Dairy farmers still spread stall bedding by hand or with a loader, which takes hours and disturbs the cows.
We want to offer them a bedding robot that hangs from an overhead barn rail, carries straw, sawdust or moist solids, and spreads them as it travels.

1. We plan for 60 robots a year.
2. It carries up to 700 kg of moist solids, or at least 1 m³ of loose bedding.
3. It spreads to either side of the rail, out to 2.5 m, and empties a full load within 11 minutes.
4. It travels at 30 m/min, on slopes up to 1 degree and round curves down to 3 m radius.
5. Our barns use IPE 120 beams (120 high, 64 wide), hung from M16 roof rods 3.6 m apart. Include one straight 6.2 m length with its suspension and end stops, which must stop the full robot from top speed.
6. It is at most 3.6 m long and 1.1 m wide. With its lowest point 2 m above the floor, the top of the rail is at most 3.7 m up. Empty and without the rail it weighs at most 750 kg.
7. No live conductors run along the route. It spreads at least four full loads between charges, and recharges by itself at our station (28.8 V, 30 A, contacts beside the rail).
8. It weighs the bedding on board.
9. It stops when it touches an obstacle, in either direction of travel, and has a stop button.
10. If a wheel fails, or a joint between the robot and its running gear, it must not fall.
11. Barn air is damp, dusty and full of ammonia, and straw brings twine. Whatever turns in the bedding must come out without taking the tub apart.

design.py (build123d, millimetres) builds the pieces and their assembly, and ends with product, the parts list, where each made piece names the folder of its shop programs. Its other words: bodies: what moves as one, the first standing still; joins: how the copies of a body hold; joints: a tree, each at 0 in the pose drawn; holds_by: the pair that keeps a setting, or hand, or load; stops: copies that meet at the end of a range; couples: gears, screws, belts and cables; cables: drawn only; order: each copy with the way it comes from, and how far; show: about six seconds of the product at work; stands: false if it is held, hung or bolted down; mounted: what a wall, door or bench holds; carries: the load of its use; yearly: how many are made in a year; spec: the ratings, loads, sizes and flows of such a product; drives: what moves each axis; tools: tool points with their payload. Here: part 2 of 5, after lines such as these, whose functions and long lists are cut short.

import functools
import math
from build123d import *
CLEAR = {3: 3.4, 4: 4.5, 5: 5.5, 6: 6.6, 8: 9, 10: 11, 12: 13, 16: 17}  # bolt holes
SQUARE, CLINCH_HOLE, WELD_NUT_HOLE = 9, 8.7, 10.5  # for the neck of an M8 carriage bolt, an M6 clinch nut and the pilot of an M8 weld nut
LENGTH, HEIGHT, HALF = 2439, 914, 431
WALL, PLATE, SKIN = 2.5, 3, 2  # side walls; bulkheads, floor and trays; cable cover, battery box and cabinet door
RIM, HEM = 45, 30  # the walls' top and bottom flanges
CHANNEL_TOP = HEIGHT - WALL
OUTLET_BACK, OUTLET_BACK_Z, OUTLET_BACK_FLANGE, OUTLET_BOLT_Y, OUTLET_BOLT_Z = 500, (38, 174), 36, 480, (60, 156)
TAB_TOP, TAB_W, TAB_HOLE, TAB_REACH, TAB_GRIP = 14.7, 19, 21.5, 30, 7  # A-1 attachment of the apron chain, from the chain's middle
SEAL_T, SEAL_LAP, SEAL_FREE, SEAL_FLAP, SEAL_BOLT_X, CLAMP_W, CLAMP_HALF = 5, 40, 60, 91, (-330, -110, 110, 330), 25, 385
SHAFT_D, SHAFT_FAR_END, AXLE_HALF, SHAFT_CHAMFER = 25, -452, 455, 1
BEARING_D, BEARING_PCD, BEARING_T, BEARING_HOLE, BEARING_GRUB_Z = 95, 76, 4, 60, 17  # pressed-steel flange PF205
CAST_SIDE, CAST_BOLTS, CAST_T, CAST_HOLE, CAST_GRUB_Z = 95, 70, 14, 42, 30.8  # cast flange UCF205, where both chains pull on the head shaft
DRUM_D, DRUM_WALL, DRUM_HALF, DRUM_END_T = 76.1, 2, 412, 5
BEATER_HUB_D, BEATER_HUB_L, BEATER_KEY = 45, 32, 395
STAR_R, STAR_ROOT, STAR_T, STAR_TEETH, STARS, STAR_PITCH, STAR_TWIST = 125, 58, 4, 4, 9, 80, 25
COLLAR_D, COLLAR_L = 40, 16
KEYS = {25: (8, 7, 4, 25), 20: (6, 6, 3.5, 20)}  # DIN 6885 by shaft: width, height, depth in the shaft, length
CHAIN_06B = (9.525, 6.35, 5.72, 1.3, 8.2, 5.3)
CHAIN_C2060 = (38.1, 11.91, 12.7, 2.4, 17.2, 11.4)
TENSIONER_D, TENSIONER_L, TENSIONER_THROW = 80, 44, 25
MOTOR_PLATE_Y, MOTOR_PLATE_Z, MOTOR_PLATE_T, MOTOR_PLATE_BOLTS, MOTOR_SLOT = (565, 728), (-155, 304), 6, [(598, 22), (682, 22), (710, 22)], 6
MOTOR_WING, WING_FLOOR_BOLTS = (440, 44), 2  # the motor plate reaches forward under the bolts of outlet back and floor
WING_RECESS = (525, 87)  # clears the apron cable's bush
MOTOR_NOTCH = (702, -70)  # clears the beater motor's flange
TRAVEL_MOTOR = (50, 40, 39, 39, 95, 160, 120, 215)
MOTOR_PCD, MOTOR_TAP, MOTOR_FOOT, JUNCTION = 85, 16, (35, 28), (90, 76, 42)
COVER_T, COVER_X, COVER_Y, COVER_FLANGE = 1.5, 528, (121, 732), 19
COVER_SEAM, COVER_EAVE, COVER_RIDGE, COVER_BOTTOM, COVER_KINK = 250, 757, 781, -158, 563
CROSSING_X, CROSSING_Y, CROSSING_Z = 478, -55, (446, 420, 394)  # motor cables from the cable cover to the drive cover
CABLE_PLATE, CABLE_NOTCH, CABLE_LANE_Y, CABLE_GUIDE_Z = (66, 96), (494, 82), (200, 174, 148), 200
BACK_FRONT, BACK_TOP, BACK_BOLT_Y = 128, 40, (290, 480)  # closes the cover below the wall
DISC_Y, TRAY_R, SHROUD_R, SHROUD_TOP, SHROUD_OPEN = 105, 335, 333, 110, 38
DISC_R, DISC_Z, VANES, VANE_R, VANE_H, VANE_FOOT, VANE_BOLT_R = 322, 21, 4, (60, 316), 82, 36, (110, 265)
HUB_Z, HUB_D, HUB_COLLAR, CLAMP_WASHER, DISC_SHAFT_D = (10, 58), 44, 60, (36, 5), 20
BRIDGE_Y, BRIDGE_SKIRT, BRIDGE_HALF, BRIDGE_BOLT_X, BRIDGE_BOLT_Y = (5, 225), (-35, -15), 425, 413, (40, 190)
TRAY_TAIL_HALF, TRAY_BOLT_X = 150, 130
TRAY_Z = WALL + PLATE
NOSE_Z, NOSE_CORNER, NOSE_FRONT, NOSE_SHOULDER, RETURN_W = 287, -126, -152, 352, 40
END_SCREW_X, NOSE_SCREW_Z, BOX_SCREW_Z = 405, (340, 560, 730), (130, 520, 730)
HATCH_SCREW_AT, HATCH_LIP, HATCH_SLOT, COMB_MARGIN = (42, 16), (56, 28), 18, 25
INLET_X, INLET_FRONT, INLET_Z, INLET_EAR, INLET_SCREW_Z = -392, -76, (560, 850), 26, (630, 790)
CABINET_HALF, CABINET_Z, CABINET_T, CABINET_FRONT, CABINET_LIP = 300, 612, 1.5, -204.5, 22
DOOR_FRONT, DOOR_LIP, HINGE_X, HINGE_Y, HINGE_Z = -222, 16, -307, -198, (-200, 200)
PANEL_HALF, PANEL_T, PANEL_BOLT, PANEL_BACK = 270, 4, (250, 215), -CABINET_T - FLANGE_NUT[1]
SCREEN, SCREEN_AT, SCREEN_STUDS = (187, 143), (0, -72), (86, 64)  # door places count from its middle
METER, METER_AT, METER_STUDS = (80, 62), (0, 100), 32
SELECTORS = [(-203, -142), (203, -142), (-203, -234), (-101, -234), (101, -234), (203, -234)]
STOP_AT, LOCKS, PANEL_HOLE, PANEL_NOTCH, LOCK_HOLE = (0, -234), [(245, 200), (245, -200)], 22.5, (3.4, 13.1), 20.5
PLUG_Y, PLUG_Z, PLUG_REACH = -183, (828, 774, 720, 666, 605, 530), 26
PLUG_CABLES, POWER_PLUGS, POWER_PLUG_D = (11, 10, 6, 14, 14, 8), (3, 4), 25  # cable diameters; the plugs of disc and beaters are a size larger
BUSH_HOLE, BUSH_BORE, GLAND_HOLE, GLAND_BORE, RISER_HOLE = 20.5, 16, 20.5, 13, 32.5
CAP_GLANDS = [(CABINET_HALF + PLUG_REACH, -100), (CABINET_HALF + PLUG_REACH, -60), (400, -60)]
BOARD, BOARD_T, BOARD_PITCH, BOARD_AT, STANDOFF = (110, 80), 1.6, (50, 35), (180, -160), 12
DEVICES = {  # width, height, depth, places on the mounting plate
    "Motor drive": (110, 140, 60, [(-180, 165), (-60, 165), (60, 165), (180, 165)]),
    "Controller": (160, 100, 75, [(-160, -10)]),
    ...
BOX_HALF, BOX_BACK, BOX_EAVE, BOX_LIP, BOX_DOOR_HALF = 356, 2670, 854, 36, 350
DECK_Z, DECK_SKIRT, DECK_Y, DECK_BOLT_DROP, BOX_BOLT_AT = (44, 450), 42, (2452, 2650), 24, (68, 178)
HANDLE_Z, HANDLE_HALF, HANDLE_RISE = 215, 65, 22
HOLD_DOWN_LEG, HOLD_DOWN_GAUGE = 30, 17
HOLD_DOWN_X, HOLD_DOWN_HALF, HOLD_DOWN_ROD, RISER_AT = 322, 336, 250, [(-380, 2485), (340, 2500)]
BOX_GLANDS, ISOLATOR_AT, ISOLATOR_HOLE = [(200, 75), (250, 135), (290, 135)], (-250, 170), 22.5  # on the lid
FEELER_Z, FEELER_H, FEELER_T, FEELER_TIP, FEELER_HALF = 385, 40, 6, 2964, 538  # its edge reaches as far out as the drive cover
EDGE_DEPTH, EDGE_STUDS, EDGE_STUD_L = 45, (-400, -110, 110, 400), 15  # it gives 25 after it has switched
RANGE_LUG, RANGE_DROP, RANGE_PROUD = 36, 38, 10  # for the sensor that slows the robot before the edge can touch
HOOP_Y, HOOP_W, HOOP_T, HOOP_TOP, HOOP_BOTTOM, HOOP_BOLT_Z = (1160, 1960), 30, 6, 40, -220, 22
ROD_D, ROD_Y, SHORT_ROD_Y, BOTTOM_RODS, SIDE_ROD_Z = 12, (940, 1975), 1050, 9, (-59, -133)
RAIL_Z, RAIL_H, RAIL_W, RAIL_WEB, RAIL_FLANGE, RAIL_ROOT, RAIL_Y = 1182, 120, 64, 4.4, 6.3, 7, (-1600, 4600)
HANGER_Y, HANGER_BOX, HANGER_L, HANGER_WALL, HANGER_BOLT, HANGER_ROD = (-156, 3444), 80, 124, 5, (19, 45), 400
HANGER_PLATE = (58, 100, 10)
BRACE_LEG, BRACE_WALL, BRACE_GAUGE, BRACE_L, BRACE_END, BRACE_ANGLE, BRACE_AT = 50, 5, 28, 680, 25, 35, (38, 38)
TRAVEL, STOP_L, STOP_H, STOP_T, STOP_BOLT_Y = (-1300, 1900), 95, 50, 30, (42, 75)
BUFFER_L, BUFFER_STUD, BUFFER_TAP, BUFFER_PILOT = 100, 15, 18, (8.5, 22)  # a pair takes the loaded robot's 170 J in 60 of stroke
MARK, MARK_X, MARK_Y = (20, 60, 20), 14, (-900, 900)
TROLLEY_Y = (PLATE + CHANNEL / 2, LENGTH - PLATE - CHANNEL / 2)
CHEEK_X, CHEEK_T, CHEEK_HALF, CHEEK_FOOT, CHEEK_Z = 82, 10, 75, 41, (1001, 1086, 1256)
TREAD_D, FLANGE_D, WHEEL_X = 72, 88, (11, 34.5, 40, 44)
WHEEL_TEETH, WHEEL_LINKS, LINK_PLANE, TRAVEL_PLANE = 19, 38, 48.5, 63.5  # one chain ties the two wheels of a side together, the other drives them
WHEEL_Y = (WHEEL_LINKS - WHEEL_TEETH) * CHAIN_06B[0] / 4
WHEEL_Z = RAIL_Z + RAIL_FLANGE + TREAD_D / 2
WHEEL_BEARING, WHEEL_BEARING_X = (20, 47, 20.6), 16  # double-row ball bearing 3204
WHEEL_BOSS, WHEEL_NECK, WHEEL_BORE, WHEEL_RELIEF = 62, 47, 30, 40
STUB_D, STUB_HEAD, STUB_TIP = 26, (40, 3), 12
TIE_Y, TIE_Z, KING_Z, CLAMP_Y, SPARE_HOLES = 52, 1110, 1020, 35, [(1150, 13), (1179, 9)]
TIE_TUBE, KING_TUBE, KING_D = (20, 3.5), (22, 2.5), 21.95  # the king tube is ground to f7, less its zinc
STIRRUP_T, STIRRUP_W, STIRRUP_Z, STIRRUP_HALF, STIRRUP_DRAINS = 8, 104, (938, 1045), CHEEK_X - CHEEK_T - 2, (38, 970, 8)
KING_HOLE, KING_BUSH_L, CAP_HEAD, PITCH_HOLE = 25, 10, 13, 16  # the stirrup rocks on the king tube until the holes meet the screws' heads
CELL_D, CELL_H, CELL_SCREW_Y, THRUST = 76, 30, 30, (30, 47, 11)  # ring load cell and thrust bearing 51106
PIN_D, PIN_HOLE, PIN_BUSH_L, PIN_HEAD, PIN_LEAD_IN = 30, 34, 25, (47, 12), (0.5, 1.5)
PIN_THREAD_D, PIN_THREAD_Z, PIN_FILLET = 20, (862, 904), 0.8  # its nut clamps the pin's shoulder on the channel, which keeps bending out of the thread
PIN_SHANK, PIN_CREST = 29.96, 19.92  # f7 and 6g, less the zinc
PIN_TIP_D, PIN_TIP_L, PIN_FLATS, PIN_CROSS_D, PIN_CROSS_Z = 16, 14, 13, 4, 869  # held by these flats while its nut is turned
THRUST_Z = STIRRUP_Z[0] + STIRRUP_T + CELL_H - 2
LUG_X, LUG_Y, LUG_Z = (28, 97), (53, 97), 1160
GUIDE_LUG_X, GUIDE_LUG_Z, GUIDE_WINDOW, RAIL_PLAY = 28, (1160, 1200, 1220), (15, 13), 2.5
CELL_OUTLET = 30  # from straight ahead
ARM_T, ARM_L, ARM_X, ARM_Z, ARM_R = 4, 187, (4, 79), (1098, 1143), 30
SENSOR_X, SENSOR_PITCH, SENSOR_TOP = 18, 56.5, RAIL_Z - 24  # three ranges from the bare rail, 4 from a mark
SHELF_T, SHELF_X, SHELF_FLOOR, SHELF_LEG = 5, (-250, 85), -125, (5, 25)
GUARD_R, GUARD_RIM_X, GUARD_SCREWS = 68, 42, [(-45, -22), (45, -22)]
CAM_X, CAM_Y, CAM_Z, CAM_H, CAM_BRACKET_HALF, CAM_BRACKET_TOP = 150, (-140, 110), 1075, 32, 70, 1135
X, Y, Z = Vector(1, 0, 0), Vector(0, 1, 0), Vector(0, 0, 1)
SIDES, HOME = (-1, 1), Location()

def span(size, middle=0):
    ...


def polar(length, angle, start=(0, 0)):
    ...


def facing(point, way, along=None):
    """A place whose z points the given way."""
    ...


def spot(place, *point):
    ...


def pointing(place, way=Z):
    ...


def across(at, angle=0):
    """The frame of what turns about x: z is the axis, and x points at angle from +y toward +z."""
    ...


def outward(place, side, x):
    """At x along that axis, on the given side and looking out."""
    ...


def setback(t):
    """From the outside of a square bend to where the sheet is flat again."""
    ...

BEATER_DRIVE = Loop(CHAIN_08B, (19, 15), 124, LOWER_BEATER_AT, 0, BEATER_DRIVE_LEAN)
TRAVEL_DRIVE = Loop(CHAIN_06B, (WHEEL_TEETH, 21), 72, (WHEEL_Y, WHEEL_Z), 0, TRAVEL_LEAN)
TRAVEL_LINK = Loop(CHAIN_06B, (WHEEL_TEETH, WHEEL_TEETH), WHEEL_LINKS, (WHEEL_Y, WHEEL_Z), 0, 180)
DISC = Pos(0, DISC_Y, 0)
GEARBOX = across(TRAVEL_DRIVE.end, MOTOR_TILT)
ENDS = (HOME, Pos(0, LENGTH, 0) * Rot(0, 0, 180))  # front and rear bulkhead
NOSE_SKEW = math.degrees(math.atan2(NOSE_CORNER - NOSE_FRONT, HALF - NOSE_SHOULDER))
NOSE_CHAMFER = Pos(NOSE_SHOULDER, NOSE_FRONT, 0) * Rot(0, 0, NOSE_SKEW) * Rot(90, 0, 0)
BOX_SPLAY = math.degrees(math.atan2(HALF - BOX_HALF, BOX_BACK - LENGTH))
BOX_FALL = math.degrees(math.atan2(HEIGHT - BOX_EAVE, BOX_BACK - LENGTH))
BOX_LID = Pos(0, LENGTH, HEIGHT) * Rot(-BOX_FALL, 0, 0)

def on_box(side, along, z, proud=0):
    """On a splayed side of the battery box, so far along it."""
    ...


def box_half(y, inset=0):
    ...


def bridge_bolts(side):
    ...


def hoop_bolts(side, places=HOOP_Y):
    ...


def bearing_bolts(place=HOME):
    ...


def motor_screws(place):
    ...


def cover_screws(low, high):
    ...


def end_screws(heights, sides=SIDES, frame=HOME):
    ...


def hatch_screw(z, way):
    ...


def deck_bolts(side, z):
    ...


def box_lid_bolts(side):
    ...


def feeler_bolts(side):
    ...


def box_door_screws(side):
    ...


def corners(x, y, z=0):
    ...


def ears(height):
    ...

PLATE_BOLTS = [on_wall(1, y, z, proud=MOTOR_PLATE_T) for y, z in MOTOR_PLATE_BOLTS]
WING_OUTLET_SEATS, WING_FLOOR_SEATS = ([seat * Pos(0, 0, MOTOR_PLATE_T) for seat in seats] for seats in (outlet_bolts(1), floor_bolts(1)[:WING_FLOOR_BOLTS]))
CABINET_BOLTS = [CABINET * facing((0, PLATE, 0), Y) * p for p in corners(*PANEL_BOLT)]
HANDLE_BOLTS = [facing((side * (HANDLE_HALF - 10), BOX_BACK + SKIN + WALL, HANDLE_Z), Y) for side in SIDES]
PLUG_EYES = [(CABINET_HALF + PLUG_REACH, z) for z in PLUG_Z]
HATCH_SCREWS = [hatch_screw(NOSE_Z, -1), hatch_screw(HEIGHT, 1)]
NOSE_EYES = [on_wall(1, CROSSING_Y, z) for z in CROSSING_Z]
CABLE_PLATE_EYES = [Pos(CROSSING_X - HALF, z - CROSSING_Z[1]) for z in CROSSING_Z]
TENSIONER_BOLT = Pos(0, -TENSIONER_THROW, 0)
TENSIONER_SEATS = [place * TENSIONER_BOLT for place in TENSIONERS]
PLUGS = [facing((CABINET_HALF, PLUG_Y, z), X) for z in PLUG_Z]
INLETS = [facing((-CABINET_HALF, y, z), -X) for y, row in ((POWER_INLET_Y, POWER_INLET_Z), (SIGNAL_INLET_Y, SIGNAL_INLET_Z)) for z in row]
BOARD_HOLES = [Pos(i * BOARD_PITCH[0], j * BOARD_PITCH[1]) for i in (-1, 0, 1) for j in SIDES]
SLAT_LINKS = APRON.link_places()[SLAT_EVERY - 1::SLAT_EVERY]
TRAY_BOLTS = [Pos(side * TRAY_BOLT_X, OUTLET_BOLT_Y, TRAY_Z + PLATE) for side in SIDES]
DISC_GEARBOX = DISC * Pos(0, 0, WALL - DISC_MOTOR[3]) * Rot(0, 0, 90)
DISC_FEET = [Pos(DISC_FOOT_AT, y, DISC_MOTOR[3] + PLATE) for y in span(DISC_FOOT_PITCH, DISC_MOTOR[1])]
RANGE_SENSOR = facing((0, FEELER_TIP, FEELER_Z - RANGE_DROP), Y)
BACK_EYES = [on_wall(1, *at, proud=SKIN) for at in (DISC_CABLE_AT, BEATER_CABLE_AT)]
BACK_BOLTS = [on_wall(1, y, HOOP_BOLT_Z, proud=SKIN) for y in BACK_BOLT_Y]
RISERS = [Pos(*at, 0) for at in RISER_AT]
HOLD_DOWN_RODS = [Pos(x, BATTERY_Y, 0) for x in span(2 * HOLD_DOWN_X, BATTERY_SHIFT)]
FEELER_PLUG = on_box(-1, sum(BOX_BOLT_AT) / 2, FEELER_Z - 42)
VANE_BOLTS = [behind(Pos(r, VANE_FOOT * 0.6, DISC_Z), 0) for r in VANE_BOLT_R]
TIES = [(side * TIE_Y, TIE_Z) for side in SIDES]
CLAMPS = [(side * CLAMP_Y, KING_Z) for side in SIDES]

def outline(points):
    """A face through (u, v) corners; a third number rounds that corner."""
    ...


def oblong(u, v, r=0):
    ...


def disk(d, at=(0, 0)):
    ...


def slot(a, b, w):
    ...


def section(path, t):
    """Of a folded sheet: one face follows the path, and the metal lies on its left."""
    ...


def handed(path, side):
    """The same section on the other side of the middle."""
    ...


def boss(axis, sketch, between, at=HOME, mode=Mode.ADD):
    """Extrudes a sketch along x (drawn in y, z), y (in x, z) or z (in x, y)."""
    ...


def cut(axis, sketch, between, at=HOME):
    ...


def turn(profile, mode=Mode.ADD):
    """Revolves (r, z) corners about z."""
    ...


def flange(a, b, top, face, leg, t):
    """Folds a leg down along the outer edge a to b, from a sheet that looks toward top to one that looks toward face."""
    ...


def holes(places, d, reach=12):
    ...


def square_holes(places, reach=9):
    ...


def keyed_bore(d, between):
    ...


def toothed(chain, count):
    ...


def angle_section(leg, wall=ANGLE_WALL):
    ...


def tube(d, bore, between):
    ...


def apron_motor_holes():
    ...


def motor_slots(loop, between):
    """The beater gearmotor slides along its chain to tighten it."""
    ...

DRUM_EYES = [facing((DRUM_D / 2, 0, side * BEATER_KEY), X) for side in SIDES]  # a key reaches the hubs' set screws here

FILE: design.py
def make_beater_drum():
    with BuildPart() as drum:
        add(tube(DRUM_D, DRUM_D - 2 * DRUM_WALL, span(2 * DRUM_HALF)))
        holes(DRUM_EYES, CLEAR[8], 2 * DRUM_WALL)
    return drum.part


BEATER_HUB_GRUB = facing((BEATER_HUB_D / 2, 0, 0), X)


def make_beater_hub():
    """The shaft is drawn out of the hubs together with its near bearing; the drum then slides aside and lifts out."""
    with BuildPart() as hub:
        boss("z", disk(BEATER_HUB_D), span(BEATER_HUB_L))
        chamfer(hub.edges().filter_by(GeomType.CIRCLE), SHAFT_CHAMFER)
        keyed_bore(SHAFT_D, span(BEATER_HUB_L))
        holes([BEATER_HUB_GRUB], 6)  # M6
    return hub.part


def make_drum_end():
    with BuildPart() as end:
        boss("z", disk(DRUM_D - 2 * DRUM_WALL - 0.2), span(DRUM_END_T))
        holes([HOME], BEATER_HUB_D + 0.2)
    return end.part


def make_beater_star():
    tooth = [(STAR_ROOT, -22, 8), (STAR_R, -2), (STAR_R, 2), (STAR_ROOT, 22, 8)]
    with BuildPart() as star:
        boss("z", outline([(*polar(r, a + 360 * k / STAR_TEETH), *round_off) for k in range(STAR_TEETH) for r, a, *round_off in tooth]), span(STAR_T))
        holes([HOME], DRUM_D + 0.2)
    return star.part


def make_motor_plate():
    """Carries the pull of both drive chains past the thin wall into the floor and the outlet back."""
    with BuildPart() as plate:
        between = (HALF, HALF + MOTOR_PLATE_T)
        (front, rear), (bottom, top), (notch, step) = MOTOR_PLATE_Y, MOTOR_PLATE_Z, MOTOR_NOTCH
        (tip, foot), (recess, arch) = MOTOR_WING, WING_RECESS
        edge = [(front, bottom), (notch, bottom), (notch, step), (rear, step), (rear, top), (tip, top), (tip, foot), (recess, foot), (recess, arch), (front, arch)]
        boss("x", outline([(*corner, 8) for corner in edge]), between)
        apron_motor_holes()
        motor_slots(BEATER_DRIVE, between)
        square_holes(PLATE_BOLTS + WING_OUTLET_SEATS + WING_FLOOR_SEATS)
        holes(TENSIONER_SEATS[:1], CLEAR[8])
    return plate.part


def make_chain_tensioner():
    """Turned about its bolt, it pushes the slack strand in by up to twice its throw."""
    with BuildPart() as tensioner:
        boss("z", disk(TENSIONER_D), (0, TENSIONER_L))
        holes([TENSIONER_BOLT], CLEAR[8], TENSIONER_L)
    return tensioner.part


def make_cable_plate():
    """One lets the motor cables into the drive cover, the other keeps them off the chains."""
    (reach, width) = CABLE_PLATE
    with BuildPart() as plate:
        boss("z", outline([(0, -width / 2), (reach, -width / 2, 5), (reach, width / 2, 5), (0, width / 2)]), (-PLATE, 0))
        holes(CABLE_PLATE_EYES, BUSH_HOLE)
    return plate.part


def make_cover_back():
    rear = MOTOR_PLATE_Y[0] - 1
    with BuildPart() as back:
        boss("x", outline([(BACK_FRONT, BACK_TOP, 3), (BACK_FRONT, 0), (rear, MOTOR_PLATE_Z[0]), (rear, BACK_TOP, 3)]), (HALF, HALF + SKIN))
        square_holes(BACK_BOLTS)
        holes(BACK_EYES, BUSH_HOLE)
    return back.part


COVER_SEAT = HALF + COVER_T
COVER_PATH = [(COVER_SEAT, COVER_Y[0] - COVER_FLANGE), (COVER_SEAT, COVER_Y[0]), (COVER_X, COVER_Y[0]),
              (COVER_X, COVER_Y[1]), (COVER_SEAT, COVER_Y[1]), (COVER_SEAT, COVER_Y[1] + COVER_FLANGE)]


def make_upper_cover():
    b, (front, rear) = setback(COVER_T), COVER_Y
    with BuildPart() as cover:
        boss("z", section(COVER_PATH, COVER_T), (COVER_SEAM, COVER_EAVE - b))
        roof = [(COVER_X, COVER_EAVE - 20), (COVER_X, COVER_EAVE), (COVER_SEAT, COVER_RIDGE), (COVER_SEAT, COVER_RIDGE + 22)]
        boss("y", section(roof, COVER_T), (front + b, rear - b))
        gable = outline([(COVER_SEAT + b / 2, COVER_EAVE - 20), (COVER_X - b, COVER_EAVE - 20), (COVER_X - b, COVER_EAVE), (COVER_SEAT + b / 2, COVER_RIDGE - 1)])
        boss("y", gable, (front, front + COVER_T))
        boss("y", gable, (rear - COVER_T, rear))
        holes(cover_screws(COVER_SEAM, HEIGHT), CLEAR[6])
        cut("y", oblong((HALF - 10, CABLE_NOTCH[0]), span(CABLE_NOTCH[1], CROSSING_Z[1]), 4), (front - COVER_FLANGE, front + b))  # it lifts off past the cables
    return cover.part


def make_lower_cover():
    b, (front, rear) = setback(COVER_T), COVER_Y
    run, fall = math.hypot(COVER_KINK - front, COVER_BOTTOM), math.atan2(COVER_BOTTOM, COVER_KINK - front)
    slant = Pos(COVER_X, front, 0) * Rot(math.degrees(fall), 0, 0)
    toe, heel = spot(slant, 0, 2 * b, b), spot(slant, 0, run + b * math.tan(fall / 2), b)
    with BuildPart() as cover:
        boss("z", section(COVER_PATH, COVER_T), (b, COVER_SEAM))
        boss("z", section([(COVER_X, rear - 20), *COVER_PATH[3:5]], COVER_T), (COVER_BOTTOM + b, b))
        cut("y", oblong((HALF, COVER_SEAT + b / 2), (COVER_BOTTOM, b)), (rear - b, rear + b))
        face = [(toe.Y, toe.Z), (heel.Y, heel.Z), (rear - b, COVER_BOTTOM + b), (rear - b, 20), (toe.Y, 20)]
        boss("x", outline(face), (COVER_X - COVER_T, COVER_X))
        flange(spot(slant, 0, 2 * b, 0), spot(slant, 0, run - b, 0), X, -pointing(slant), COVER_X - COVER_SEAT, COVER_T)
        flange((COVER_X, COVER_KINK + b, COVER_BOTTOM), (COVER_X, rear - b, COVER_BOTTOM), X, -Z, COVER_X - COVER_SEAT, COVER_T)
        holes(cover_screws(0, COVER_SEAM), CLEAR[6])
    return cover.part


# ---------------------------------------------------------------- disc

def make_disc_bridge():
    (front, rear), b = BRIDGE_Y, setback(PLATE)
    with BuildPart() as bridge:
        boss("x", section([(rear, BRIDGE_SKIRT[1]), (rear, TRAY_Z), (front, TRAY_Z), (front, BRIDGE_SKIRT[0])], PLATE), span(2 * (HALF - HEM - 3)))
        boss("z", oblong(span(2 * BRIDGE_HALF), (front + b, rear - b)), (WALL, TRAY_Z))
        square_holes(bridge_bolts(1) + bridge_bolts(-1))
        holes([DISC], DISC_SHAFT_D + 12)
        holes(motor_screws(DISC), CLEAR[8])
    return bridge.part


def make_disc_tray():
    """Its tail is bolted to the outlet's back, and the motor's foot to its tail."""
    frame = (DISC * Pos(0, 0, TRAY_Z)).inverse()
    with BuildPart() as tray:
        boss("z", disk(2 * TRAY_R), (0, PLATE))
        boss("z", oblong(span(2 * TRAY_TAIL_HALF), (0, OUTLET_BACK - DISC_Y - 5), 8), (0, PLATE))
        holes([HOME], DISC_SHAFT_D + 12)
        holes(motor_screws(HOME) + [frame * DISC_GEARBOX * seat for seat in DISC_FEET], CLEAR[8])
        square_holes([frame * seat for seat in TRAY_BOLTS])
    return tray.part


def make_disc_shroud():
    with BuildPart() as shroud:
        mouth = Rot(0, 0, SHROUD_OPEN - 90) * Plane.XZ.location
        revolve(oblong((SHROUD_R - SKIN, SHROUD_R), (TRAY_Z + PLATE, SHROUD_TOP)).moved(mouth), Axis.Z, 360 - 2 * SHROUD_OPEN)
    return shroud.part


def make_disc():
    """With hub and vanes on, it is balanced on knife edges to G16, by grinding the rim."""
    with BuildPart() as disc:
        boss("z", disk(2 * DISC_R), (DISC_Z, DISC_Z + PLATE))
        holes([Pos(0, 0, DISC_Z)], HUB_D + 0.2)
        holes([Rot(0, 0, 360 * k / VANES) * seat for k in range(VANES) for seat in VANE_BOLTS], CLEAR[8])
    return disc.part


HUB_PROFILE = [(HUB_COLLAR / 2 - 1, HUB_Z[0]), (HUB_COLLAR / 2, HUB_Z[0] + 1), (HUB_COLLAR / 2, DISC_Z), (HUB_D / 2, DISC_Z), (HUB_D / 2, HUB_Z[1] - 1), (HUB_D / 2 - 1, HUB_Z[1])]


def make_disc_hub():
    with BuildPart() as hub:
        turn([(0, HUB_Z[0]), *HUB_PROFILE, (0, HUB_Z[1])])
        keyed_bore(DISC_SHAFT_D, HUB_Z)
    return hub.part


def make_clamp_washer():
    return tube(CLAMP_WASHER[0], CLEAR[8], (0, CLAMP_WASHER[1]))


def make_vane():
    top = DISC_Z + PLATE
    with BuildPart() as vane:
        boss("x", section([(0, top + VANE_H), (0, top), (VANE_FOOT, top)], PLATE), VANE_R)
        holes(VANE_BOLTS, CLEAR[8])
    return vane.part


# ---------------------------------------------------------------- cable cover and cabinet

def make_cable_cover():
    """The fixed side; with its hatch off, plugs, cables and screws lie open to the front."""
    with BuildPart() as cover:
        boss("z", section([(HALF, NOSE_CORNER + SKIN + 0.5), (HALF, 0), (HALF - RETURN_W, 0)], SKIN), (NOSE_Z, HEIGHT))
        holes(end_screws(NOSE_SCREW_Z, [1]), CLEAR[6])
        holes(NOSE_EYES, BUSH_HOLE)
    return cover.part


def make_cable_hatch():
    """Its slots are open toward the cabinet, so it slides off the cables."""
    with BuildPart() as hatch:
        boss("z", section([(CABINET_HALF + 1, NOSE_FRONT), (NOSE_SHOULDER, NOSE_FRONT), (HALF, NOSE_CORNER)], SKIN), (NOSE_Z, HEIGHT))
        for x, z in PLUG_EYES:
            cut("y", slot((CABINET_HALF, z), (x, z), HATCH_SLOT), (NOSE_FRONT, NOSE_FRONT + SKIN))
        holes(HATCH_SCREWS, CLEAR[6])
    return hatch.part


def make_cable_comb():
    """Closes the hatch's slots round the cables."""
    between = (NOSE_FRONT + SKIN, NOSE_FRONT + SKIN + SEAL_T)
    with BuildPart() as comb:
        boss("y", oblong((CABINET_HALF + 1, NOSE_SHOULDER - 3), (PLUG_Z[-1] - COMB_MARGIN, PLUG_Z[0] + COMB_MARGIN), 3), between)
        for (x, z), d in zip(PLUG_EYES, PLUG_CABLES):
            cut("y", disk(d, (x, z)), between)
            cut("y", oblong((CABINET_HALF, x), span(2, z)), between)
    return comb.part


def cable_cover_end(z, way, glands):
    """Floor or cap, with a lip that the hatch is screwed to."""
    inset, left = SKIN + setback(SKIN), CABINET_HALF + 1
    start = spot(NOSE_CHAMFER, 0, 0, -inset)
    end = polar((HALF - SKIN - start.X) / math.cos(math.radians(NOSE_SKEW)), NOSE_SKEW, (start.X, start.Y))
    plan = [(left, NOSE_FRONT + SKIN), (start.X - 2, NOSE_FRONT + SKIN), (start.X, start.Y), end, (HALF - SKIN, -SKIN, 3), (left, -SKIN)]
    with BuildPart() as part:
        boss("z", outline(plan), (z, z - way * SKIN))
        flange(*(spot(NOSE_CHAMFER, along, z, -SKIN) for along in span(HATCH_LIP[0], HATCH_SCREW_AT[0])), way * Z, pointing(NOSE_CHAMFER), HATCH_LIP[1], SKIN)
        holes([hatch_screw(z, way)], CLINCH_HOLE, inset)
        if glands:
            holes([Pos(*at, z) for at in glands], GLAND_HOLE, SKIN)
    return part.part


def make_cable_cover_floor():
    return cable_cover_end(NOSE_Z, -1, [])


def make_cable_cover_cap():
    return cable_cover_end(HEIGHT, 1, CAP_GLANDS)


def make_inlet_cover():
    """Goes on after wiring, over the conduits' mouths and the cabinet's glands."""
    (low, high), b, edge = INLET_Z, setback(SKIN), -CABINET_HALF - 1
    with BuildPart() as cover:
        boss("z", section([(INLET_X - INLET_EAR, -SKIN), (INLET_X, -SKIN), (INLET_X, INLET_FRONT), (edge, INLET_FRONT)], SKIN), (low + b, high - b))
        for z, way in ((low, -Z), (high, Z)):
            flange((INLET_X + b, INLET_FRONT, z), (edge, INLET_FRONT, z), -Y, way, -INLET_FRONT - 1, SKIN)
        holes(end_screws(INLET_SCREW_Z, [-1]), CLEAR[6])
    return cover.part


def make_cabinet_shell():
    side = [(CABINET_HALF - CABINET_LIP, CABINET_FRONT), (CABINET_HALF, CABINET_FRONT), (CABINET_HALF, 0)]
    with BuildPart() as shell:
        boss("z", section(side + handed(side, -1), CABINET_T), span(2 * CABINET_HALF, CABINET_Z))
        square_holes(CABINET_BOLTS)
        for k, place in enumerate(PLUGS):
            holes([place], POWER_PLUG_D + 0.5 if k in POWER_PLUGS else GLAND_HOLE, 3)
        holes(INLETS, GLAND_HOLE)
    return shell.part


def make_cabinet_end():
    gap, b = CABINET_T, setback(CABINET_T)
    with BuildPart() as end:
        boss("z", oblong(span(2 * (CABINET_HALF - gap)), (CABINET_FRONT + b, -gap), 2), (CABINET_HALF - CABINET_T, CABINET_HALF))
        half = CABINET_HALF - CABINET_LIP
        flange((-half, CABINET_FRONT, CABINET_HALF), (half, CABINET_FRONT, CABINET_HALF), Z, -Y, CABINET_LIP, CABINET_T)
    return end.part


def make_cabinet_door():
    pan = section([(CABINET_HALF, -DOOR_LIP), (CABINET_HALF, 0), (-CABINET_HALF, 0), (-CABINET_HALF, -DOOR_LIP)], SKIN)
    with BuildPart() as door:
        boss("x", pan, span(2 * (CABINET_HALF - setback(SKIN))))
        boss("y", pan, span(2 * (CABINET_HALF - setback(SKIN))))
        cut("z", oblong(span(SCREEN[0] - 27), span(SCREEN[1] - 27), 2), (-SKIN, 0), Pos(*SCREEN_AT))
        holes([Pos(*SCREEN_AT) * p for p in corners(*SCREEN_STUDS)] + [Pos(*METER_AT) * Pos(side * METER_STUDS, 0) for side in SIDES], CLEAR[4])
        holes([Pos(*METER_AT)], 49)
        holes([Pos(*at) for at in (*SELECTORS, STOP_AT)], PANEL_HOLE)
        for at in SELECTORS:
            cut("z", oblong(span(PANEL_NOTCH[0]), (0, PANEL_NOTCH[1])), (-SKIN, 0), Pos(*at))
        holes([Pos(*at) for at in LOCKS], LOCK_HOLE)
    return door.part


DEVICE_SCREWS = [Pos(*at, -PLATE) * ear for _, height, _, places in DEVICES.values() for at in places for ear in ears(height)]
BOARD_SCREWS = [Pos(*BOARD_AT) * hole for hole in BOARD_HOLES]


def make_mounting_plate():
    with BuildPart() as plate:
        boss("z", oblong(span(2 * PANEL_HALF), span(2 * PANEL_HALF), 8), (-PANEL_T, 0))
        holes(corners(*PANEL_BOLT), CLEAR[8])
        holes(DEVICE_SCREWS, 4)  # M4
        holes(BOARD_SCREWS, 4.2)  # for the clinch standoffs
    return plate.part


def make_stop_board():
    with BuildPart() as board:
        boss("z", oblong(span(BOARD[0]), span(BOARD[1])), (0, BOARD_T))
        holes(BOARD_HOLES, 3.2)
    return board.part


# ---------------------------------------------------------------- battery box, feeler, basket

def box_side(side):
    path = [(HALF - RETURN_W, LENGTH), (HALF, LENGTH), (BOX_HALF, BOX_BACK), (BOX_HALF - BOX_LIP, BOX_BACK)]
    run = math.hypot(HALF - BOX_HALF, BOX_BACK - LENGTH)
    with BuildPart() as part:
        boss("z", section(handed(path, side), SKIN), (0, BOX_EAVE))
        gable = outline([(6, BOX_EAVE - 20), (run - 4, BOX_EAVE - 20), (run - 4, BOX_EAVE), (6, HEIGHT - 2)])
        boss("x", gable, (-side * SKIN, 0), Pos(side * HALF, LENGTH, 0) * Rot(0, 0, side * BOX_SPLAY))
        square_holes([seat for z in DECK_Z for seat in deck_bolts(side, z)] + box_lid_bolts(side) + feeler_bolts(side))
        holes(end_screws(BOX_SCREW_Z, [-side], ENDS[1]) + box_door_screws(side), CLINCH_HOLE, 6)
        if side < 0:
            holes([FEELER_PLUG], GLAND_HOLE)
    return part.part


def make_near_box_side():
    return box_side(1)


def make_far_box_side():
    return box_side(-1)


def make_battery_deck():
    (front, rear), b = DECK_Y, setback(PLATE)
    with BuildPart() as deck:
        edge = [(box_half(y, SKIN + b), y) for y in (front + b, rear - b)]
        boss("z", outline(edge + handed(edge, -1)), (-PLATE, 0))
        for y, way in ((front, -Y), (rear, Y)):
            half = box_half(y, 20)
            flange((-half, y, 0), (half, y, 0), Z, way, DECK_SKIRT, PLATE)
        for side in SIDES:
            a, c = (on_box(side, along, 0, -SKIN) for along in (BOX_BOLT_AT[0] - 28, BOX_BOLT_AT[1] + 22))
            flange(a.position, c.position, Z, pointing(a), DECK_SKIRT, PLATE)
            square_holes(deck_bolts(side, 0))
        holes(HOLD_DOWN_RODS, CLEAR[8])
        holes(RISERS, RISER_HOLE)
    return deck.part


def make_hold_down():
    with BuildPart() as bar:
        boss("x", angle_section(HOLD_DOWN_LEG), span(2 * HOLD_DOWN_HALF), Pos(0, -HOLD_DOWN_GAUGE, 0))
        holes([Pos(side * HOLD_DOWN_X, 0, 0) for side in SIDES], CLEAR[8])
    return bar.part


def make_box_lid():
    run, cos = math.hypot(BOX_BACK - LENGTH, HEIGHT - BOX_EAVE), math.cos(math.radians(BOX_FALL))
    with BuildPart() as lid:
        edge = [(box_half(LENGTH + y * cos, SKIN + setback(PLATE) + 0.5), y) for y in (3, run - 3)]
        boss("z", outline(edge + handed(edge, -1)), (-PLATE, 0), BOX_LID)
        for side in SIDES:
            a, b = (spot(BOX_LID, side * box_half(LENGTH + y * cos, SKIN), y, 0) for y in (40, run - 25))
            flange(a, b, pointing(BOX_LID), pointing(on_box(side, 0, 0)), DECK_SKIRT, PLATE)
            square_holes(box_lid_bolts(side))
        holes([BOX_LID * Pos(*at) for at in BOX_GLANDS], GLAND_HOLE)
        holes([BOX_LID * Pos(*ISOLATOR_AT)], ISOLATOR_HOLE)
    return lid.part


def make_box_door():
    with BuildPart() as door:
        boss("y", oblong(span(2 * BOX_DOOR_HALF), (0, BOX_EAVE), 3), (BOX_BACK, BOX_BACK + SKIN))
        holes(box_door_screws(1) + box_door_screws(-1) + HANDLE_BOLTS, CLEAR[6])
    return door.part


def make_door_handle():
    foot, knee = BOX_BACK + SKIN, HANDLE_HALF - 25
    half = [(knee, foot + HANDLE_RISE), (knee, foot), (HANDLE_HALF, foot)]
    with BuildPart() as handle:
        boss("z", section(handed(half, -1) + half, WALL), span(CLAMP_W, HANDLE_Z))
        holes(HANDLE_BOLTS, CLEAR[6])
    return handle.part


def make_feeler_bow():
    arm = [tuple(on_box(1, along, 0, FEELER_T).position)[:2] for along in (BOX_BOLT_AT[0] - 22, 275)] + [(FEELER_HALF, FEELER_TIP)]
    with BuildPart() as bow:
        boss("z", section(arm + handed(arm, -1), FEELER_T), span(FEELER_H, FEELER_Z))
        boss("y", slot((0, FEELER_Z - RANGE_LUG / 2), (0, FEELER_Z - RANGE_DROP), RANGE_LUG), (FEELER_TIP - FEELER_T, FEELER_TIP))
        square_holes(feeler_bolts(1) + feeler_bolts(-1))
        holes([RANGE_SENSOR], 18.5)
        holes([facing((x, FEELER_TIP, FEELER_Z), Y) for x in EDGE_STUDS], CLEAR[5])
        holes([facing((0, FEELER_TIP, FEELER_Z), Y)], CLEAR[8])  # for the safety edge's lead
    return bow.part


def make_basket_hoop():
    leg = [(HALF + HOOP_T, HOOP_BOTTOM), (HALF + HOOP_T, HOOP_TOP)]
    with BuildPart() as hoop:
        boss("y", section(handed(leg, -1) + leg, HOOP_T), span(HOOP_W))
        square_holes(hoop_bolts(1, [0]) + hoop_bolts(-1, [0]))
    return hoop.part


def basket_rod(start):
    """Bright-drawn bar."""
    with BuildPart() as rod:
        boss("y", disk(ROD_D), (start, ROD_Y[1]))
    return rod.part


def make_basket_rod():
    return basket_rod(ROD_Y[0])


def make_short_basket_rod():
    return basket_rod(SHORT_ROD_Y)

# ---------------------------------------------------------------- trolleys

def make_trolley_plate():
    edge = [(CHEEK_FOOT, CHEEK_Z[0], 8), (CHEEK_HALF, CHEEK_Z[1], 20), (CHEEK_HALF, CHEEK_Z[2], 12)]
    with BuildPart() as plate:
        boss("x", outline(edge + [(-y, z, r) for y, z, r in edge[::-1]]), (CHEEK_X - CHEEK_T, CHEEK_X))
        for places, d in [([(side * WHEEL_Y, WHEEL_Z) for side in SIDES], STUB_D + 0.2), (TIES, CLEAR[12]), (CLAMPS, CLEAR[8]), ([(0, KING_Z)], CLEAR[16]),
                          *(([(0, z)], d) for z, d in SPARE_HOLES)]:
            holes([outward(across(at), 1, CHEEK_X) for at in places], d)
    return plate.part


BEARING_SHOULDER = WHEEL_BEARING_X + WHEEL_BEARING[2]
SEAT_D, WHEEL_SEAT_D = WHEEL_BEARING[0] - 0.02, WHEEL_BEARING[1] - 0.02  # the inner ring stands and slides on, g7; the outer turns and is pressed in, N7
STUB_GROOVE, WHEEL_GROOVE = (19, 1.3), (49.5, 1.85)  # DIN 471 20 and DIN 472 47: diameter, width
STUB_PROFILE = [(SEAT_D / 2 - 0.5, STUB_TIP), (SEAT_D / 2, STUB_TIP + 0.5), (SEAT_D / 2, BEARING_SHOULDER), (STUB_D / 2 - 0.5, BEARING_SHOULDER), (STUB_D / 2, BEARING_SHOULDER + 0.5),
                (STUB_D / 2, CHEEK_X), (STUB_HEAD[0] / 2, CHEEK_X), (STUB_HEAD[0] / 2, CHEEK_X + STUB_HEAD[1])]


def make_stub_axle():
    """Fillet-welded all round on both faces of its plate, so that the thin head takes no bending."""
    with BuildPart() as stub:
        turn([(0, STUB_TIP), *STUB_PROFILE, (0, STUB_PROFILE[-1][1])])
        turn([(r, WHEEL_BEARING_X - dz) for r, dz in ((STUB_GROOVE[0] / 2, 0), (SEAT_D, 0), (SEAT_D, STUB_GROOVE[1]), (STUB_GROOVE[0] / 2, STUB_GROOVE[1]))], Mode.SUBTRACT)
    return stub.part


TREAD_PROFILE = [(TREAD_D / 2 - 1, WHEEL_X[0]), (TREAD_D / 2, WHEEL_X[0] + 1), (TREAD_D / 2, WHEEL_X[1], 0.8), (FLANGE_D / 2 - 1, WHEEL_X[1]), (FLANGE_D / 2, WHEEL_X[1] + 1),
                 (FLANGE_D / 2, WHEEL_X[2] - 1), (FLANGE_D / 2 - 1, WHEEL_X[2]), (WHEEL_BOSS / 2, WHEEL_X[2], 0.8), (WHEEL_BOSS / 2, WHEEL_X[3])]
WHEEL_SEAT = [(WHEEL_SEAT_D / 2 + 0.5, WHEEL_X[0]), (WHEEL_SEAT_D / 2, WHEEL_X[0] + 0.5), (WHEEL_SEAT_D / 2, BEARING_SHOULDER),
              (WHEEL_RELIEF / 2, BEARING_SHOULDER), (WHEEL_RELIEF / 2, BEARING_SHOULDER + 1.5), (WHEEL_BORE / 2, BEARING_SHOULDER + 1.5)]
TEETH_X = [span(CHAIN_06B[5], plane) for plane in (LINK_PLANE, TRAVEL_PLANE)]
NECK_PROFILE = [*TREAD_PROFILE[:7], (WHEEL_NECK / 2, WHEEL_X[2]), (WHEEL_NECK / 2, TEETH_X[1][1])]


def wheel(driven):
    with BuildPart() as part:
        profile = NECK_PROFILE if driven else TREAD_PROFILE
        turn([(0, WHEEL_X[0]), *profile, (0, profile[-1][1])])
        for row in TEETH_X if driven else ():
            boss("z", toothed(CHAIN_06B, WHEEL_TEETH), row)
        turn([(0, WHEEL_X[0]), *WHEEL_SEAT, (WHEEL_BORE / 2, CHEEK_X), (0, CHEEK_X)], Mode.SUBTRACT)
        cut("z", disk(WHEEL_GROOVE[0]), (WHEEL_BEARING_X - WHEEL_GROOVE[1], WHEEL_BEARING_X))
    return part.part


def make_wheel():
    return wheel(False)


def make_drive_wheel():
    return wheel(True)


def make_keeper_lug():
    with BuildPart() as lug:
        boss("z", oblong(LUG_X, LUG_Y, 6), span(CHEEK_T))
        cut("z", oblong((CHEEK_X - CHEEK_T - 0.1, CHEEK_X + 0.1), (0, CHEEK_HALF)), span(CHEEK_T))
    return lug.part


def make_guide_lug():
    """Grips round the rail's flange, so that a trolley can neither lift nor drop. The wheels' link chain runs through its window."""
    (low, tip, high), root = GUIDE_LUG_Z, CHEEK_X - CHEEK_T
    with BuildPart() as lug:
        boss("y", outline([(GUIDE_LUG_X, low, 6), (root, low), (root, high), (GUIDE_LUG_X, tip, 3)]), span(STIRRUP_T))
        cut("y", oblong((0, RAIL_W / 2 + RAIL_PLAY), (RAIL_Z - RAIL_PLAY, RAIL_Z + RAIL_FLANGE + RAIL_PLAY)), span(STIRRUP_T))
        cut("y", oblong(span(GUIDE_WINDOW[0], LINK_PLANE + 0.5), span(GUIDE_WINDOW[1], WHEEL_Z - TRAVEL_LINK.radius), 2), span(STIRRUP_T))
    return lug.part


def make_trolley_arm():
    with BuildPart() as arm:
        boss("y", section([(ARM_X[1], ARM_Z[0]), (ARM_X[1], ARM_Z[1]), (ARM_X[0], ARM_Z[1])], ARM_T), span(ARM_L))
        fillet(arm.edges().filter_by(Axis.X).group_by(Axis.Z)[0], ARM_R)
        holes([Pos(SENSOR_X, k * SENSOR_PITCH, ARM_Z[1]) for k in (-1, 0, 1)], 18.5)
    return arm.part


def make_stirrup():
    leg, (y, z, d) = [(STIRRUP_HALF, z) for z in STIRRUP_Z], STIRRUP_DRAINS
    with BuildPart() as stirrup:
        boss("y", section(handed(leg, -1) + leg, STIRRUP_T), span(STIRRUP_W))
        holes([across((0, KING_Z))], KING_HOLE, CHEEK_X)  # H7, for the bushes
        holes([across(at) for at in CLAMPS], PITCH_HOLE, CHEEK_X)
        holes([across((side * y, z)) for side in SIDES], d, CHEEK_X)
        holes([Pos(0, 0, STIRRUP_Z[0])], PIN_D + 4)  # the pin touches only the load cell
        holes([Pos(0, side * CELL_SCREW_Y, STIRRUP_Z[0]) for side in SIDES], CLEAR[6])
    return stirrup.part


def make_tie_spacer():
    return tube(TIE_TUBE[0], TIE_TUBE[0] - 2 * TIE_TUBE[1], span(2 * (CHEEK_X - CHEEK_T)))


def make_stirrup_spacer():
    """The king bolt clamps it between the plates, and the stirrup rocks on it."""
    return tube(KING_D, KING_TUBE[0] - 2 * KING_TUBE[1], span(2 * (CHEEK_X - CHEEK_T)))


PIN_SEAT = THRUST_Z + THRUST[2]
PIN_TIP = PIN_THREAD_Z[0] - PIN_TIP_L
PIN_PROFILE = [(PIN_TIP_D / 2 - 1, PIN_TIP), (PIN_TIP_D / 2, PIN_TIP + 1), (PIN_TIP_D / 2, PIN_THREAD_Z[0]), (PIN_CREST / 2, PIN_THREAD_Z[0] + 2),
               (PIN_CREST / 2, CHANNEL_TOP, PIN_FILLET), (PIN_SHANK / 2 - PIN_LEAD_IN[0], CHANNEL_TOP), (PIN_SHANK / 2, CHANNEL_TOP + PIN_LEAD_IN[1]),
               (PIN_SHANK / 2, PIN_SEAT), (PIN_HEAD[0] / 2, PIN_SEAT), (PIN_HEAD[0] / 2, PIN_SEAT + PIN_HEAD[1] - 1), (PIN_HEAD[0] / 2 - 1, PIN_SEAT + PIN_HEAD[1])]


def make_hanger_pin():
    with BuildPart() as pin:
        turn([(0, PIN_TIP), *PIN_PROFILE, (0, PIN_PROFILE[-1][1])])
        for side in SIDES:
            cut("z", oblong(span(PIN_THREAD_D), (side * PIN_FLATS / 2, side * PIN_THREAD_D)), (PIN_TIP, PIN_THREAD_Z[0] - 2))
        holes([across((0, PIN_CROSS_Z))], PIN_CROSS_D)
    return pin.part


SHELF_OUT = CHEEK_X + SHELF_T
MOTOR_FEET = [facing((i * MOTOR_FOOT[0], -TRAVEL_MOTOR[0], j * MOTOR_FOOT[1]), -Y) for i in SIDES for j in SIDES]


def make_motor_shelf():
    floor = -TRAVEL_MOTOR[0] - SHELF_T
    leg = [(SHELF_OUT, floor), (SHELF_OUT, SHELF_LEG[1])]
    with BuildPart() as shelf:
        boss("y", section(handed(leg, -1) + leg, SHELF_T), (SHELF_FLOOR, SHELF_X[1]))
        foot = floor + setback(SHELF_T)
        for side in SIDES:
            boss("x", outline([(SHELF_X[0], foot, 8), (SHELF_FLOOR, foot), (SHELF_FLOOR, SHELF_LEG[1]), (SHELF_X[0], SHELF_LEG[0] - 10, 8)]), (side * CHEEK_X, side * SHELF_OUT))
        frame = across((0, 0)) * GEARBOX.inverse()
        holes([frame * across((0, KING_Z))], CLEAR[16], SHELF_OUT)
        holes([frame * across(at) for at in CLAMPS], CLEAR[8], SHELF_OUT)
        holes([across(at) for at in GUARD_SCREWS], 5, SHELF_OUT)  # M5
        for seat in MOTOR_FEET:
            at = (across((0, 0)) * seat).position
            cut("z", slot((at.X, at.Y), (at.X, at.Y + MOTOR_SLOT), CLEAR[8]), (floor, floor + SHELF_T))
    return shelf.part


def chain_guard(side):
    """In the frame of the travel chain: x runs from the wheel to the gearbox."""
    reach, b = TRAVEL_DRIVE.span, setback(SKIN)
    rim = Pos(reach, 0, 0) * Rot(0, 0, 5) * Pos(0, GUARD_R + b, side * (SHELF_OUT + SKIN))
    tip, root = spot(rim, 5 - reach, -b, 0), spot(rim, 0, -b, 0)
    with BuildPart() as guard:
        between = (side * SHELF_OUT, side * (SHELF_OUT + SKIN))
        boss("z", disk(2 * GUARD_R, (reach, 0)), between)
        boss("z", outline([(tip.X, tip.Y), (tip.X + 2, tip.Y - 20), (45, -8, 20), (reach - 60, -GUARD_R, 20), (reach, -GUARD_R), (root.X, root.Y)]), between)
        flange(spot(rim, 5 - reach, 0, 0), spot(rim, -2, 0, 0), side * Z, pointing(rim, Y), SHELF_OUT + SKIN - GUARD_RIM_X, SKIN)
        holes([TRAVEL_DRIVE.place.inverse() * GEARBOX * Pos(*at, side * SHELF_OUT) for at in GUARD_SCREWS], CLEAR[5])
    return guard.part


def make_near_chain_guard():
    return chain_guard(1)


def make_far_chain_guard():
    return chain_guard(-1)


def make_cam_bracket():
    with BuildPart() as bracket:
        boss("y", section([(CHEEK_X, CAM_BRACKET_TOP), (CHEEK_X, CAM_Z - ARM_T / 2), (CAM_X, CAM_Z - ARM_T / 2)], ARM_T), span(2 * CAM_BRACKET_HALF))
        holes([outward(across(at), 1, CHEEK_X) for at in TIES], CLEAR[12])
    return bracket.part


def make_switch_cam():
    """Trips the rail switches as the robot passes."""
    top = [(CAM_Y[1], 2), (CAM_Y[1] - 55, CAM_H / 2, 60), (CAM_Y[0] + 55, CAM_H / 2, 60), (CAM_Y[0], 2)]
    with BuildPart() as cam:
        boss("x", outline(top + [(y, -z, *r) for y, z, *r in top[::-1]]), (0, CHEEK_T))
    return cam.part


# ---------------------------------------------------------------- rail

STOP_REACH = WHEEL_Y + TREAD_D / 2 + BUFFER_L
STOP_Y = (TROLLEY_Y[0] - STOP_REACH + TRAVEL[0], TROLLEY_Y[1] + STOP_REACH + TRAVEL[1])
STOPS = [Pos(0, STOP_Y[0], WHEEL_Z) * Rot(0, 0, 180), Pos(0, STOP_Y[1], WHEEL_Z)]
STOP_BOLTS = [facing((RAIL_WEB / 2 + STOP_T, y, 0), X) for y in STOP_BOLT_Y]
HANGERS = [Pos(0, y, RAIL_Z + RAIL_H) for y in HANGER_Y]
BUFFER_SEAT = facing(((RAIL_WEB + STOP_T) / 2, 0, 0), -Y)
BRACE_SEAT = outward(across(BRACE_AT, BRACE_ANGLE), -1, HANGER_BOX / 2)
BRACE_HOLES = [Pos(x, 0, BRACE_WALL) for x in (0, BRACE_L - 2 * BRACE_END)]


def make_rail_hanger():
    with BuildPart() as hanger:
        boss("y", oblong(span(HANGER_BOX), (0, HANGER_BOX), 2 * HANGER_WALL), span(HANGER_L))
        cut("y", oblong(span(HANGER_BOX - 2 * HANGER_WALL), (HANGER_WALL, HANGER_BOX - HANGER_WALL), HANGER_WALL), span(HANGER_L))
        holes(corners(*HANGER_BOLT), CLEAR[8])
        holes([Pos(0, 0, HANGER_BOX)], CLEAR[16])
        holes([BRACE_SEAT], CLEAR[12])
    return hanger.part


def make_rail_brace():
    """From a hanger up to the roof. It takes the pull of the drive and the push of the buffers, so the rods only carry."""
    with BuildPart() as brace:
        boss("x", angle_section(BRACE_LEG, BRACE_WALL), (-BRACE_END, BRACE_L - BRACE_END), Pos(0, -BRACE_GAUGE, 0))
        holes(BRACE_HOLES, CLEAR[12])
    return brace.part


def make_hanger_plate():
    """Leads the rod's pull into the tube's side walls."""
    with BuildPart() as plate:
        boss("z", oblong(span(HANGER_PLATE[0]), span(HANGER_PLATE[1]), 5), (-HANGER_PLATE[2], 0))
        holes([HOME], CLEAR[16])
    return plate.part


def make_end_stop():
    with BuildPart() as stop:
        boss("z", oblong((RAIL_WEB / 2, RAIL_WEB / 2 + STOP_T), (0, STOP_L)), span(STOP_H))
        holes(STOP_BOLTS, CLEAR[12], STOP_T)
        holes([BUFFER_SEAT], 10, BUFFER_TAP)  # M10
        holes([BUFFER_SEAT], *BUFFER_PILOT)
    return stop.part


def make_rail_mark():
    with BuildPart() as mark:
        boss("z", oblong(span(MARK[0]), span(MARK[1])), (-MARK[2], 0))
    return mark.part


# ---------------------------------------------------------------- bought parts

def make_rail():
    w, web, t = RAIL_W / 2, RAIL_WEB / 2, RAIL_FLANGE
    half = [(w, 0), (w, t), (web, t, RAIL_ROOT), (web, RAIL_H - t, RAIL_ROOT), (w, RAIL_H - t), (w, RAIL_H)]
    with BuildPart() as rail:
        boss("y", outline(half + [(-p[0], *p[1:]) for p in half[::-1]]), RAIL_Y, Pos(0, 0, RAIL_Z))
        holes([hanger * p for hanger in HANGERS for p in corners(*HANGER_BOLT)], CLEAR[8])
        holes([stop * seat for stop in STOPS for seat in STOP_BOLTS], CLEAR[12], STOP_T + RAIL_WEB)
    return rail.part


def chain(loop, tabs=0):
    pitch, roller, width, t, height, _ = loop.chain
    plate, outer_plate = (slot((-pitch / 2, 0), (pitch / 2, 0), h) for h in (height, height - 1))
    with BuildPart() as inner:
        for side in SIDES:
            boss("z", plate, (side * width / 2, side * (width / 2 + t)))
            boss("z", disk(roller, (side * pitch / 2, 0)), span(width))
    with BuildPart() as outer:
        for side in SIDES:
            boss("z", outer_plate, (side * (width / 2 + t), side * (width / 2 + 2 * t)))
    links = [inner.part.solids(), outer.part.solids()]
    first, *rest = [solid.moved(place) for k, place in enumerate(loop.link_places()) for solid in links[k % 2]]
    return first.fuse(*rest, *(attachment(tabs).moved(place) for place in (SLAT_LINKS if tabs else ())))


@functools.cache


def attachment(side):
    """The bent tab of an outer link, with a nut welded under it."""
    _, _, width, t, height, _ = CHAIN_C2060
    with BuildPart() as tab:
        boss("z", oblong(span(TAB_W), (height / 2 - 2, TAB_TOP)), (side * (width / 2 + t), side * (width / 2 + 2 * t)))
        boss("z", oblong(span(TAB_W), (TAB_TOP - t, TAB_TOP)), (side * (width / 2 + t), side * TAB_REACH))
        boss("y", disk(11, (0, side * TAB_HOLE)), (TAB_TOP - TAB_GRIP, TAB_TOP))
        cut("y", disk(6, (0, side * TAB_HOLE)), (0, TAB_TOP))
    return tab.part


def sprocket(chain_size, count, bore, hub, length, keyed=True):
    """The teeth lie about z = 0, the hub points along +z; a gap, the keyway and the set screw look along +x."""
    back = -chain_size[5] / 2
    with BuildPart() as part:
        boss("z", toothed(chain_size, count), span(chain_size[5]))
        boss("z", disk(hub), (back, back + length))
        if keyed:
            keyed_bore(bore, (back, back + length))
            cut("x", disk(6, (0, grub_z(chain_size, length))), (0, hub))
        else:
            cut("z", disk(bore), (back, back + length))
    return part.part


def grub_z(chain_size, length):
    return length / 2 + 2


def make_key(d, length):
    width, height, *_ = KEYS[d]
    with BuildPart() as key:
        with BuildSketch():
            SlotOverall(length, width)
        extrude(amount=height)
        chamfer(key.faces().sort_by(Axis.Z)[0].edges() + key.faces().sort_by(Axis.Z)[-1].edges(), 0.3)
    return key.part


def make_collar():
    with BuildPart() as collar:
        add(tube(COLLAR_D, SHAFT_D, span(COLLAR_L)))
        cut("x", disk(8), (0, COLLAR_D))
    return collar.part


def make_bearing_flange():
    with BuildPart() as housing:
        turn([(17.05, -7), (25, -7), (27.7, -3), (27.7, 0), (BEARING_D / 2, 0), (BEARING_D / 2, BEARING_T), (28.5, BEARING_T), (27, 9), (24, 11), (17.05, 11),
              (17.05, 5), (19.05, 5), (19.05, -1), (17.05, -1)])
        square_holes(bearing_bolts())
    return housing.part


def make_bearing_insert():
    with BuildPart() as ring:
        turn([(SHAFT_D / 2, -5.5), (17, -5.5), (17, -0.95), (19, -0.95), (19, 4.95), (17, 4.95), (17, 21.5), (SHAFT_D / 2, 21.5)])
        cut("x", disk(6, (0, BEARING_GRUB_Z)), (0, SHAFT_D))
    return ring.part


def make_cast_bearing_housing():
    with BuildPart() as housing:
        boss("z", oblong(span(CAST_SIDE), span(CAST_SIDE), (CAST_SIDE - CAST_BOLTS) / 2), (0, CAST_T))
        turn([(0, CAST_T), (33.5, CAST_T), (31, 27), (26, 27), (26, 23.5), (0, 23.5)])
        turn([(0, 0), (26, 0), (26, 8.5), (16.9, 8.5), (16.9, 12), (19.05, 12), (19.05, 20), (16.9, 20), (16.9, 27), (0, 27)], Mode.SUBTRACT)
        boss("x", disk(7, (0, 21)), (30, 40))  # grease nipple
        holes(corners(CAST_BOLTS / 2, CAST_BOLTS / 2), 12, CAST_T)
    return housing.part


def make_cast_bearing_insert():
    with BuildPart() as ring:
        turn([(SHAFT_D / 2, 1.7), (16.85, 1.7), (16.85, 12.05), (19, 12.05), (19, 19.95), (16.85, 19.95), (16.85, 35.8), (SHAFT_D / 2, 35.8)])
        cut("x", disk(6, (0, CAST_GRUB_Z)), (0, SHAFT_D))
    return ring.part


def make_buffer():
    with BuildPart() as buffer:
        boss("z", oblong(span(STOP_T), span(STOP_H), 3), (0, BUFFER_L))
        boss("z", disk(10), (-BUFFER_STUD, 0))
    return buffer.part


def make_wheel_bearing_outer():
    _, d, w = WHEEL_BEARING
    with BuildPart() as ring:
        turn([(14.05, 0.5), (20, 0.5), (20, 0), (d / 2 - 0.6, 0), (d / 2, 0.6), (d / 2, w - 0.6), (d / 2 - 0.6, w), (20, w), (20, w - 0.5), (14.05, w - 0.5),
              (14.05, w - 5), (17.05, w - 5), (17.05, 5), (14.05, 5)])
    return ring.part


def make_wheel_bearing_inner():
    d, _, w = WHEEL_BEARING
    with BuildPart() as ring:
        turn([(d / 2, 0.6), (d / 2 + 0.6, 0), (14, 0), (14, 5.05), (17, 5.05), (17, w - 5.05), (14, w - 5.05), (14, w), (d / 2 + 0.6, w), (d / 2, w - 0.6)])
    return ring.part


def make_load_cell():
    with BuildPart() as cell:
        turn([(PIN_HOLE / 2, 1), (CELL_SCREW_Y - 6, 1), (CELL_SCREW_Y - 6, 0), (CELL_D / 2, 0), (CELL_D / 2, CELL_H - 4), (CELL_D / 2 - 4, CELL_H),
              (THRUST[1] / 2, CELL_H), (THRUST[1] / 2, CELL_H - 2), (PIN_HOLE / 2, CELL_H - 2)])
        holes([Pos(0, side * CELL_SCREW_Y, 0) for side in SIDES], 6, 12)
        boss("y", disk(10, (0, 17)), (-CELL_D / 2 - 10, -CELL_D / 2 + 2), Rot(0, 0, CELL_OUTLET))  # cable outlet
    return cell.part


def output_profile(size, d, end, clear=0.0):
    """One half of a worm wheel's shaft, from the middle of the box out."""
    face = size[3]
    return [(24 + clear, 12 + clear), (14 + clear, 12 + clear), (14 + clear, face), (d / 2 + clear, face), (d / 2 + clear, end - 1), (d / 2 - 1, end), (0, end)]


def junction_box(size):
    """Where the cable enters, and the way that the gland looks."""
    _, worm, _, _, neck, _, motor, length = size
    if size is TRAVEL_MOTOR:
        return facing((neck + length - 45, worm - motor / 2 - JUNCTION[2] / 2 + 4, JUNCTION[1] / 2), Z, X)
    return facing((neck + length * 0.72 - JUNCTION[0] / 2, worm, -motor / 2 - JUNCTION[2] / 2 + 4), -X, Y)


ENCODER_GLAND = Pos(28, 0, 0)
